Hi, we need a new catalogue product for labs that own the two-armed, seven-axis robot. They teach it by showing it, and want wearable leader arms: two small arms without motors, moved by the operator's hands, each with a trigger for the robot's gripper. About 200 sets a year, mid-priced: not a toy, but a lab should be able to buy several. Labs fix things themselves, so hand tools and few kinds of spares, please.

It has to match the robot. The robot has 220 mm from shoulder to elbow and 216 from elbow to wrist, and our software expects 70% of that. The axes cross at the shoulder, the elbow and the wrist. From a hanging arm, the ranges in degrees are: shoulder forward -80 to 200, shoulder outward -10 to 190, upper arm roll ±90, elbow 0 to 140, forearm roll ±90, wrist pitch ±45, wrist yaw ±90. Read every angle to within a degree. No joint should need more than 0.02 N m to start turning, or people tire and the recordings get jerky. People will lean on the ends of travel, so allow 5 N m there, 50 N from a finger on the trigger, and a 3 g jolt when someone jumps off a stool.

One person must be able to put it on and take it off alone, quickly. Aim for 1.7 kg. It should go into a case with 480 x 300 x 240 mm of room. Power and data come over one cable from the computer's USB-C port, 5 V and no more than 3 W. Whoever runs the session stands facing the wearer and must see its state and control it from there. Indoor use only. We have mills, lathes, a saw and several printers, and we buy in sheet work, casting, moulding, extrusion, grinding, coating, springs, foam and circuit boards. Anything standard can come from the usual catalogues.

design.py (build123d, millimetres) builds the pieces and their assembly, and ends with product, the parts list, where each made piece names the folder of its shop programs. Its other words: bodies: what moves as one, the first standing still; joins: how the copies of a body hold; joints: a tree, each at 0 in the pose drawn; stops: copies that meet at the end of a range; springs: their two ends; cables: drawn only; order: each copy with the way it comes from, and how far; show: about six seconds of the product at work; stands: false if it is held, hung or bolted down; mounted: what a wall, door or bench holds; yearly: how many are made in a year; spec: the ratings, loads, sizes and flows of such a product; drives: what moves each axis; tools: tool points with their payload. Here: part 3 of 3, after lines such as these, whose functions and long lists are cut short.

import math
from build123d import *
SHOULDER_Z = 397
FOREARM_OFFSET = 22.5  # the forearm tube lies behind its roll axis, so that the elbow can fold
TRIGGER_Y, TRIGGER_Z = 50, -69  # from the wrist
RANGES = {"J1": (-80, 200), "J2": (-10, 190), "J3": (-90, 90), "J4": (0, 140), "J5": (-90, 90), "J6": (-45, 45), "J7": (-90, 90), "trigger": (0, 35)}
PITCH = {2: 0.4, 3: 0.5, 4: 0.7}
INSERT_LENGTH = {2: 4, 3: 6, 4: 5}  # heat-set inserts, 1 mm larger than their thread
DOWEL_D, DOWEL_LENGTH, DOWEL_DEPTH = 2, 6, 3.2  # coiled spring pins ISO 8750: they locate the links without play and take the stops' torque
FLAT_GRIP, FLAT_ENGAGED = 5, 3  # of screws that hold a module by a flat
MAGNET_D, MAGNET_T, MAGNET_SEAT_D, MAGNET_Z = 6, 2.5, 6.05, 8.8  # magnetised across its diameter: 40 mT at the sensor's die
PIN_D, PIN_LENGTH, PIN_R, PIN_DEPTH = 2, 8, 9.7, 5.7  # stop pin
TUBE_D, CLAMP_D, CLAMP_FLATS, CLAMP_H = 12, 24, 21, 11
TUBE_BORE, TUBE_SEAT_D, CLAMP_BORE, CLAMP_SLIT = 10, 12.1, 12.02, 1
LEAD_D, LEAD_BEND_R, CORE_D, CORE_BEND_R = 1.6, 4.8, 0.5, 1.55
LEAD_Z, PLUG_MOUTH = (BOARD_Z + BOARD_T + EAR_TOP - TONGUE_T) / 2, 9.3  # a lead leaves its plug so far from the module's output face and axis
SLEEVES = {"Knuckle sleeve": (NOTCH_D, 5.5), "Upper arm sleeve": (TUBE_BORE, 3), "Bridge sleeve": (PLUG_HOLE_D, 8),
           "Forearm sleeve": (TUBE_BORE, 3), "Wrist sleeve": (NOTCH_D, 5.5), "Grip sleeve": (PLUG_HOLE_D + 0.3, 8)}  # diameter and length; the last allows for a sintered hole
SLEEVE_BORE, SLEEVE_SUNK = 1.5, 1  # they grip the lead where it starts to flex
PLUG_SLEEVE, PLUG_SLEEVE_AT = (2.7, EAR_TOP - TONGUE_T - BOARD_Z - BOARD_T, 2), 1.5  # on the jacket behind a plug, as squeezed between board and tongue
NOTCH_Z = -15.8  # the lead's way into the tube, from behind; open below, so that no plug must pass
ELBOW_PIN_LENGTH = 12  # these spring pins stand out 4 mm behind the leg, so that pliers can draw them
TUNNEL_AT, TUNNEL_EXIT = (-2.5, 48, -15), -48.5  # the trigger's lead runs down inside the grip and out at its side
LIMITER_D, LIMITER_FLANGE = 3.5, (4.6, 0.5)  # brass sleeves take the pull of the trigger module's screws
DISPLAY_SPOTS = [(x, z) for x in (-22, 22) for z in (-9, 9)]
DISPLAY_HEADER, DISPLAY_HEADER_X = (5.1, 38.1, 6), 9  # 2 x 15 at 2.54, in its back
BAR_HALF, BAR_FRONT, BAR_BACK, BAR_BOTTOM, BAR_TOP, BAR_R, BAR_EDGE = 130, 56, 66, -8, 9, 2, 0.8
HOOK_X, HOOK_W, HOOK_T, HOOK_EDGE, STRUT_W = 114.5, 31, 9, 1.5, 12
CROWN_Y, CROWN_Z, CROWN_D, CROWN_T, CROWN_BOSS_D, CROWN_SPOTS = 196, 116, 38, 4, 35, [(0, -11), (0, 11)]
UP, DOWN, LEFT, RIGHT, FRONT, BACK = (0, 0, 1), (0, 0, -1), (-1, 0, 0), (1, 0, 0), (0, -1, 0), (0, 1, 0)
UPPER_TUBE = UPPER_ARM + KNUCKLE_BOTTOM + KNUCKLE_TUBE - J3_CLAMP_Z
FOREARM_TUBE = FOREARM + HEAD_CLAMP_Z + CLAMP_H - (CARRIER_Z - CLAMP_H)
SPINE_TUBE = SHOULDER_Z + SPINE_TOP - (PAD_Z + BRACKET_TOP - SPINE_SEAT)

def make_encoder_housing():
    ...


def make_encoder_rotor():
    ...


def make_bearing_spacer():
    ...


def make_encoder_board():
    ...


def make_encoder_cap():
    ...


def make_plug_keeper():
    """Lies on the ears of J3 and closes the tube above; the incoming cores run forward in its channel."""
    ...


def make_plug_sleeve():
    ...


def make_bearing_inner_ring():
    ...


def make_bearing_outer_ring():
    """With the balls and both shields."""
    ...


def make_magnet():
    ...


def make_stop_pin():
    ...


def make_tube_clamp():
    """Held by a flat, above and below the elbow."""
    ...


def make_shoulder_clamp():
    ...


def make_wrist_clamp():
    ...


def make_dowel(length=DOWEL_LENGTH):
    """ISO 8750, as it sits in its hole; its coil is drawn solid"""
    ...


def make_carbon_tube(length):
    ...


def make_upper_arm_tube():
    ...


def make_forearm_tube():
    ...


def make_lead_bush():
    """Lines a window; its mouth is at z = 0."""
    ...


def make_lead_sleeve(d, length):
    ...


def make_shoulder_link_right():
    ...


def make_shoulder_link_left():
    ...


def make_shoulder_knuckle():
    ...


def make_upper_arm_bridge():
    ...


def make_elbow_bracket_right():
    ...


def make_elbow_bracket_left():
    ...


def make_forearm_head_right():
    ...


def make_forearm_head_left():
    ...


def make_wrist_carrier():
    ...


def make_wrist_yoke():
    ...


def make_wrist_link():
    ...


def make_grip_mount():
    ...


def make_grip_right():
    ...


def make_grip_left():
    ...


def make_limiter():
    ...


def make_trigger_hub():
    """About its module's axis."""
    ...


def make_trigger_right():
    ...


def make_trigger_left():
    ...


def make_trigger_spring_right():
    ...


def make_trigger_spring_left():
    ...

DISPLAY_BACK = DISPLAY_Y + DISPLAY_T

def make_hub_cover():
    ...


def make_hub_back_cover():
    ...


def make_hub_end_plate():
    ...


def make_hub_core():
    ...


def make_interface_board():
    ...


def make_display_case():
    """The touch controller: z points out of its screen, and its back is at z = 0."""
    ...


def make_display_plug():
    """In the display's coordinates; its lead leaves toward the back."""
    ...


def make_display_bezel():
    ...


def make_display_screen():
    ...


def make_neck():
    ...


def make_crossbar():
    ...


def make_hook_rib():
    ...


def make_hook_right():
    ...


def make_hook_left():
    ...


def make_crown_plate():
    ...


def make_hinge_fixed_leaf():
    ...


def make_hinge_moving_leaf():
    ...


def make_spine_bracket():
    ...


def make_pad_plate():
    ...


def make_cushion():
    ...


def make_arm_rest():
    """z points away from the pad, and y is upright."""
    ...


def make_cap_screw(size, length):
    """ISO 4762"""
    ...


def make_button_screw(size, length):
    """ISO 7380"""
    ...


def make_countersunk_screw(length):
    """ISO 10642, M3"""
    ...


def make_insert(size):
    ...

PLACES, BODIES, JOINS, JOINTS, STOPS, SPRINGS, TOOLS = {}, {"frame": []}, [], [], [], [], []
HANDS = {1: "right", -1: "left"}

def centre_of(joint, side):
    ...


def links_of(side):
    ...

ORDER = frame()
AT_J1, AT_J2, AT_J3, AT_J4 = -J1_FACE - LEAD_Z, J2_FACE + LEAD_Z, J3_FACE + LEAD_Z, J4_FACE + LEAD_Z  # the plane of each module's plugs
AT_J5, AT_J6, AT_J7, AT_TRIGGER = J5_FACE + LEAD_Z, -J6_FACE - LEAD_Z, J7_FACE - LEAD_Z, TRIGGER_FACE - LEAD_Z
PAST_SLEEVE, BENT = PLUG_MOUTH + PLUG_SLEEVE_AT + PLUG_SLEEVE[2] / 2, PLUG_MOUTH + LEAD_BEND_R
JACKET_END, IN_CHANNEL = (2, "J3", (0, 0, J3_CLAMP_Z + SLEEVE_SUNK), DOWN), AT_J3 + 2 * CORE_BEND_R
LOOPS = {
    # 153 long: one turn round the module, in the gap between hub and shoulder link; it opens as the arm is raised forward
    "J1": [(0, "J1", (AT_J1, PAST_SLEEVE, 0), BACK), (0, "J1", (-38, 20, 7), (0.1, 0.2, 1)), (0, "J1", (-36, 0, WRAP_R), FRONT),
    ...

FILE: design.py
LEADS = [
    [(0, "J1", (-85, 12.5, 0), RIGHT), (0, "J1", (-70, 12.5, 0), RIGHT), (0, "J1", (-64, 6.5, 0), FRONT), (0, "J1", (-64, -8, 0), FRONT), (0, "J1", (-58, -BENT, 0), RIGHT),
     (0, "J1", (AT_J1 - LEAD_BEND_R, -BENT, 0), RIGHT), (0, "J1", (AT_J1, -PLUG_MOUTH, 0), BACK)],
    [(0, "J1", (AT_J1, PLUG_MOUTH, 0), BACK), *LOOPS["J1"], (1, "J1", (-PLUG_MOUTH, AT_J2, 0), RIGHT)],
    [(1, "J2", (PLUG_MOUTH, AT_J2, 0), RIGHT), *LOOPS["J2"], (2, "J2", (0, 5, NOTCH_Z), FRONT), (2, "J2", (0, 0, NOTCH_Z - 5), DOWN), JACKET_END],
    [(2, "J3", (0, PLUG_MOUTH, AT_J3), BACK), *LOOPS["J3"], (3, "J3", (AT_J4, 0, PLUG_MOUTH), DOWN)],
    [(3, "J4", (AT_J4, 0, -PLUG_MOUTH), DOWN), *LOOPS["J4"], (4, "J5", (0, FOREARM_OFFSET, AT_J5 + 5), DOWN),
     (4, "J5", (0, FOREARM_OFFSET - 5, AT_J5), FRONT), (4, "J5", (0, PLUG_MOUTH, AT_J5), FRONT)],
    [(4, "J5", (0, -PLUG_MOUTH, AT_J5), FRONT), *LOOPS["J5"], (5, "J5", (AT_J6, 0, PLUG_MOUTH), DOWN)],
    [(5, "J6", (AT_J6, 0, -PLUG_MOUTH), DOWN), *LOOPS["J6"]],
    [(6, "J7", (PLUG_MOUTH, AT_J7, 0), RIGHT), *LOOPS["J7"], (7, "J7", (*TUNNEL_AT[:2], -44), DOWN),
     (7, "J7", (-8, TUNNEL_AT[1], -49.5), LEFT), (7, "J7", (AT_TRIGGER, 42, -49.5), FRONT), (7, "J7", (AT_TRIGGER, 33, -58.5), DOWN), (7, "J7", (AT_TRIGGER, 33, -63.5), DOWN),
     (7, "J7", (AT_TRIGGER, TRIGGER_Y - PAST_SLEEVE, TRIGGER_Z), BACK), (7, "J7", (AT_TRIGGER, TRIGGER_Y - PLUG_MOUTH, TRIGGER_Z), BACK)],
]
# Below the upper tube's grommet nothing moves: the bare cores run side by side along the plug keeper, and round its edge into J3.
J3_CORES = [JACKET_END, (2, "J3", (0, -CORE_BEND_R, IN_CHANNEL), FRONT), (2, "J3", (0, -10, IN_CHANNEL), FRONT), (2, "J3", (0, -10 - CORE_BEND_R, AT_J3 + CORE_BEND_R), DOWN),
            (2, "J3", (0, -10, AT_J3), BACK), (2, "J3", (0, -PLUG_MOUTH, AT_J3), BACK)]
# Folded behind the display, so that the hub's front lifts off before they are unplugged
FOLDED = [((6, 12.5, 12), DOWN), ((9, 9.5, -2), DOWN), ((9, 9.5, -10), DOWN), ((13, 9.5, -14), RIGHT), ((17, 9.5, -10), UP)]
USB_LEAD = [*FOLDED, ((17, 9.5, -4), UP), ((21, 9.5, 0), RIGHT), ((27, 9.5, 0), RIGHT), ((31.5, DISPLAY_BACK - 0.5, 0), FRONT)]
SERIAL_LEAD = [*FOLDED, ((17, 9.5, 13), UP), ((13, 9.5, 17), LEFT), ((DISPLAY_HEADER_X, 9.5, 13), DOWN), ((DISPLAY_HEADER_X, DISPLAY_BACK, 9), FRONT), ((DISPLAY_HEADER_X, 1, 9), FRONT)]


def lead(points, side, d=LEAD_D):
    through = [[links_of(side)[link], list((centre_of(joint, side) * Pos(side * x, y, z)).position), [side * u, v, w]] for link, joint, (x, y, z), (u, v, w) in points]
    return {"d": d, "cores": 4, "finish": "black rubber", "through": through}


def display_lead(points, side, cores):
    through = [["frame", [side * x, y, SHOULDER_Z + z], [side * u, v, w]] for (x, y, z), (u, v, w) in points]
    return {"d": 1, "cores": cores, "finish": "black rubber", "through": through}


CABLES = [*(lead(points, side) for side in HANDS for points in LEADS), *(lead(J3_CORES, side, CORE_D) for side in HANDS), display_lead(USB_LEAD, -1, 4), display_lead(SERIAL_LEAD, 1, 5)]


def both_arms(**angles):
    return {f"{hand} {joint}": angle for hand in HANDS.values() for joint, angle in angles.items()}


SHOW = [
    {"move": both_arms(J2=8, J4=90, trigger=35), "seconds": 1.2},
    {"move": both_arms(J1=50, J2=15, J4=45, J6=-25), "seconds": 1},
    {"move": both_arms(trigger=0), "seconds": 0.4},
    {"move": both_arms(J1=15, J2=30, J3=-20, J4=105, J5=50, J6=25, J7=20), "seconds": 1.2},
    {"move": both_arms(J1=40, J2=70, J3=35, J4=60, J5=-50, J6=0, J7=-45, trigger=35), "seconds": 1.3},
    {"move": both_arms(J1=0, J2=8, J3=0, J4=90, J5=0, J7=0, trigger=0), "seconds": 1.1},
]


def copies(piece, shape):
    return [place * shape for place in PLACES[piece]]


if __name__ == "__main__":
    assembly = Compound(children=[
        *copies("Hub core", make_hub_core()),  # Hub core
        *copies("Hub end plate", make_hub_end_plate()),  # Hub end plate
        *copies("Hub cover", make_hub_cover()),  # Hub cover
        *copies("Hub back cover", make_hub_back_cover()),  # Hub back cover
        *copies("Interface board", make_interface_board()),  # Interface board
        *copies("Display case", make_display_case()),  # Display case
        *copies("Display bezel", make_display_bezel()),  # Display bezel
        *copies("Display screen", make_display_screen()),  # Display screen
        *copies("Display plug", make_display_plug()),  # Display plug
        *copies("Neck", make_neck()),  # Neck
        *copies("Crossbar", make_crossbar()),  # Crossbar
        *copies("Hinge fixed leaf", make_hinge_fixed_leaf()),  # Hinge fixed leaf
        *copies("Hinge moving leaf", make_hinge_moving_leaf()),  # Hinge moving leaf
        *copies("Hook right", make_hook_right()),  # Hook right
        *copies("Hook left", make_hook_left()),  # Hook left
        *copies("Hook rib", make_hook_rib()),  # Hook rib
        *copies("Crown plate", make_crown_plate()),  # Crown plate
        *copies("Spine tube", make_carbon_tube(SPINE_TUBE)),  # Spine tube
        *copies("Spine bracket", make_spine_bracket()),  # Spine bracket
        *copies("Pad plate", make_pad_plate()),  # Pad plate
        *copies("Cushion", make_cushion()),  # Cushion
        *copies("Arm rest", make_arm_rest()),  # Arm rest
        *copies("Encoder housing", make_encoder_housing()),  # Encoder housing
        *copies("Encoder rotor", make_encoder_rotor()),  # Encoder rotor
        *copies("Encoder magnet", make_magnet()),  # Encoder magnet
        *copies("Encoder board", make_encoder_board()),  # Encoder board
        *copies("Encoder cap", make_encoder_cap()),  # Encoder cap
        *copies("Plug keeper", make_plug_keeper()),  # Plug keeper
        *copies("Plug sleeve", make_plug_sleeve()),  # Plug sleeve
        *copies("Bearing outer ring", make_bearing_outer_ring()),  # Bearing outer ring
        *copies("Bearing inner ring", make_bearing_inner_ring()),  # Bearing inner ring
        *copies("Bearing spacer", make_bearing_spacer()),  # Bearing spacer
        *copies("Stop pin", make_stop_pin()),  # Stop pin
        *copies("Spring pin", make_dowel()),  # Spring pin
        *copies("Elbow pin", make_dowel(ELBOW_PIN_LENGTH)),  # Elbow pin
        *copies("Shoulder link right", make_shoulder_link_right()),  # Shoulder link right
        *copies("Shoulder link left", make_shoulder_link_left()),  # Shoulder link left
        *copies("Shoulder knuckle", make_shoulder_knuckle()),  # Shoulder knuckle
        *copies("Tube clamp", make_tube_clamp()),  # Tube clamp
        *copies("Shoulder clamp", make_shoulder_clamp()),  # Shoulder clamp
        *copies("Wrist clamp", make_wrist_clamp()),  # Wrist clamp

        *copies("Upper arm tube", make_upper_arm_tube()),  # Upper arm tube
        *copies("Upper arm bridge", make_upper_arm_bridge()),  # Upper arm bridge
        *copies("Lead bush", make_lead_bush()),  # Lead bush
        *copies("Knuckle sleeve", make_lead_sleeve(*SLEEVES["Knuckle sleeve"])),  # Knuckle sleeve
        *copies("Upper arm sleeve", make_lead_sleeve(*SLEEVES["Upper arm sleeve"])),  # Upper arm sleeve
        *copies("Bridge sleeve", make_lead_sleeve(*SLEEVES["Bridge sleeve"])),  # Bridge sleeve
        *copies("Forearm sleeve", make_lead_sleeve(*SLEEVES["Forearm sleeve"])),  # Forearm sleeve
        *copies("Wrist sleeve", make_lead_sleeve(*SLEEVES["Wrist sleeve"])),  # Wrist sleeve
        *copies("Grip sleeve", make_lead_sleeve(*SLEEVES["Grip sleeve"])),  # Grip sleeve
        *copies("Elbow bracket right", make_elbow_bracket_right()),  # Elbow bracket right
        *copies("Elbow bracket left", make_elbow_bracket_left()),  # Elbow bracket left
        *copies("Forearm head right", make_forearm_head_right()),  # Forearm head right
        *copies("Forearm head left", make_forearm_head_left()),  # Forearm head left
        *copies("Forearm tube", make_forearm_tube()),  # Forearm tube
        *copies("Wrist carrier", make_wrist_carrier()),  # Wrist carrier
        *copies("Wrist yoke", make_wrist_yoke()),  # Wrist yoke
        *copies("Wrist link", make_wrist_link()),  # Wrist link
        *copies("Grip mount", make_grip_mount()),  # Grip mount
        *copies("Grip right", make_grip_right()),  # Grip right
        *copies("Grip left", make_grip_left()),  # Grip left
        *copies("Limiter", make_limiter()),  # Limiter
        *copies("Trigger right", make_trigger_right()),  # Trigger right
        *copies("Trigger left", make_trigger_left()),  # Trigger left
        *copies("Trigger hub", make_trigger_hub()),  # Trigger hub
        *copies("Trigger spring right", make_trigger_spring_right()),  # Trigger spring right
        *copies("Trigger spring left", make_trigger_spring_left()),  # Trigger spring left
        *copies("Screw M2x5", make_cap_screw(2, 5)),  # Screw M2x5
        *copies("Screw M2x6", make_cap_screw(2, 6)),  # Screw M2x6
        *copies("Screw M2x8", make_cap_screw(2, 8)),  # Screw M2x8
        *copies("Screw M2x12", make_cap_screw(2, 12)),  # Screw M2x12
        *copies("Screw M3x10", make_cap_screw(3, 10)),  # Screw M3x10
        *copies("Screw M4x16", make_cap_screw(4, 16)),  # Screw M4x16
        *copies("Button screw M3x6", make_button_screw(3, 6)),  # Button screw M3x6
        *copies("Button screw M3x12", make_button_screw(3, 12)),  # Button screw M3x12
        *copies("Pad screw M4x16", make_button_screw(4, 16)),  # Pad screw M4x16
        *copies("Crown screw M3x8", make_countersunk_screw(8)),  # Crown screw M3x8
        *copies("Insert M2", make_insert(2)),  # Insert M2
        *copies("Insert M3", make_insert(3)),  # Insert M3
        *copies("Insert M4", make_insert(4)),  # Insert M4
    ])


def made(material, finish, *names):
    return {name: {"folder": name.lower().replace(" ", "_"), "material": material, "finish": finish} for name in names}


def tube(length, end=""):
    return {"bought": f"woven carbon fibre tube {TUBE_D} x {TUBE_BORE}, cut to {length:g}{end}", "material": "carbon fibre", "finish": "#4a4a4c plastic", "grams": round(0.054 * length, 1)}


BEARING = {"bought": "ball bearing 688ZZ 8 x 16 x 5, C0 710 N, clearance MC4, light oil", "material": "bearing steel 100Cr6", "finish": "steel"}
DISPLAY = {"bought": "touch display controller 54 x 54 x 16, ESP32-S3, 2 inch screen, USB-C at the side, 2 x 15 header at the back, 5 V 1 W"}
HINGE = {"bought": "torque hinge 28 x 32, 0.4 N m, with 90 degree stop", "material": "stainless steel 304", "finish": "blackened steel"}

# At 5 N m the nearer bearing takes 670 N of its static 710 N. Without friction, a spring pin takes 715 N in a flat and 455 N in a tube, of its 1250 N.
LOADS = [*({"joint": f"right {joint}", "newton_metres": 5} for joint in RANGES if joint != "trigger"), {"joint": "right trigger", "newtons": 50},
         {"on": "Hook right-1", "newtons": 25, "way": UP, "at": [HOOK_X, CROWN_Y, SHOULDER_Z + BAR_TOP + CROWN_Z - HOOK_T]}]

product = {
    "name": "Wearable motorless teleoperation leader arms",
    "yearly": 200,
    "pieces": {
        **made("aluminium 6061-T6", "#1c1c1e anodised aluminium", "Encoder housing", "Tube clamp", "Shoulder clamp", "Wrist clamp"),
        **made("aluminium 6061-T6", "#323234 anodised aluminium", "Hub core", "Hub end plate", "Neck", "Crossbar", "Shoulder link right", "Shoulder link left", "Shoulder knuckle",
               "Upper arm bridge", "Elbow bracket right", "Elbow bracket left", "Forearm head right", "Forearm head left", "Wrist carrier", "Wrist yoke", "Wrist link", "Grip mount",
               "Hook rib", "Trigger hub"),
        **made("aluminium 7075-T6", "aluminium", "Encoder rotor"),
        **made("brass C360", "brass", "Bearing spacer"),
        **made("PA12", "#323234 plastic", "Hub cover", "Hub back cover", "Hook right", "Hook left", "Crown plate", "Spine bracket", "Arm rest", "Encoder cap", "Plug keeper", "Lead bush",
               "Grip right", "Grip left", "Trigger right", "Trigger left"),
        **made("PA12", "#141415 plastic", "Pad plate"),
        **made("foam", "black foam", "Cushion"),
        **made("FR4", "green", "Encoder board", "Interface board"),
        **made("stainless spring steel 301", "steel", "Trigger spring right", "Trigger spring left"),
        "Spine tube": tube(SPINE_TUBE),
        "Upper arm tube": tube(UPPER_TUBE, ", cross-drilled at both ends in one jig, one end notched"),
        "Forearm tube": tube(FOREARM_TUBE, ", cross-drilled at both ends in one jig, one end slotted"),
        **{name: {"bought": f"slit silicone cable grommet {d} x {SLEEVE_BORE} x {length}", "material": "silicone", "finish": "black rubber", "grams": round(0.0009 * d * d * length, 2)}
           for name, (d, length) in SLEEVES.items()},
        "Plug sleeve": {"bought": f"silicone cable sleeve {SLEEVE_BORE} bore, 0.4 wall, cut to {PLUG_SLEEVE[2]}", "material": "silicone", "finish": "black rubber", "grams": 0.01},
        "Bearing outer ring": BEARING | {"grams": 2.6},
        "Bearing inner ring": BEARING | {"grams": 1.2},
        "Encoder magnet": {"bought": f"diametrically magnetised disc magnet {MAGNET_D} x {MAGNET_T}, NdFeB N35, nickel-plated", "material": "NdFeB", "finish": "steel", "grams": 0.53},
        "Stop pin": {"bought": f"hardened dowel pin ISO 8734 {PIN_D} x {PIN_LENGTH}", "material": "bearing steel 100Cr6", "finish": "steel", "grams": 0.2},
        "Spring pin": {"bought": f"coiled spring pin ISO 8750 {DOWEL_D} x {DOWEL_LENGTH}", "material": "stainless steel 420", "finish": "blackened steel", "grams": 0.1},
        "Elbow pin": {"bought": f"coiled spring pin ISO 8750 {DOWEL_D} x {ELBOW_PIN_LENGTH}", "material": "stainless steel 420", "finish": "blackened steel", "grams": 0.2},
        "Limiter": {"bought": f"headed compression limiter for M2, {LIMITER_D} x {FLAT_GRIP}", "material": "brass C360", "finish": "brass", "grams": 0.3},
        "Display plug": {"bought": "angled USB-C plug, moulded on its lead", "material": "PVC", "finish": "black plastic", "grams": 2},
        "Display case": DISPLAY | {"material": "PC", "finish": "light grey plastic", "grams": 30,
                                   "threads": [{"male": False, "d": 3, "pitch": PITCH[3], "from": [x, y, 0], "to": [x, y, 6]} for x, y in DISPLAY_SPOTS]},
        "Display bezel": DISPLAY | {"material": "glass", "finish": "black plastic", "grams": 3},
        "Display screen": DISPLAY | {"material": "glass", "finish": "#77777a plastic", "grams": 5},
        "Hinge fixed leaf": HINGE | {"grams": 12},
        "Hinge moving leaf": HINGE | {"grams": 9},
        **{f"Screw {size}": {"bought": f"ISO4762 {size}", "finish": "blackened steel"} for size in ("M2x5", "M2x6", "M2x8", "M2x12", "M3x10", "M4x16")},
        "Button screw M3x6": {"bought": "ISO7380 M3x6", "finish": "stainless steel"},
        "Button screw M3x12": {"bought": "ISO7380 M3x12", "finish": "stainless steel"},
        "Pad screw M4x16": {"bought": "ISO7380 M4x16", "finish": "stainless steel"},
        "Crown screw M3x8": {"bought": "ISO10642 M3x8", "finish": "blackened steel"},
        **{f"Insert M{size}": {"bought": f"INSERT M{size}x{length}"} for size, length in INSERT_LENGTH.items()},
    },
    "bodies": BODIES,
    "joins": JOINS,
    "joints": JOINTS,
    "stops": STOPS,
    "springs": SPRINGS,
    "drives": [],  # the operator's hands move every axis
    "tools": TOOLS,
    "cables": CABLES,
    "order": ORDER,
    "show": SHOW,
    "stands": False,  # it hangs on the wearer's shoulders
    "mounted": ["Pad plate-1"],  # nothing is bolted down: the hooks lie on the shoulders and the cushion on the belly
    "spec": {"grams": 1700, "volts": 5, "watts": 3, "loads": LOADS},
}
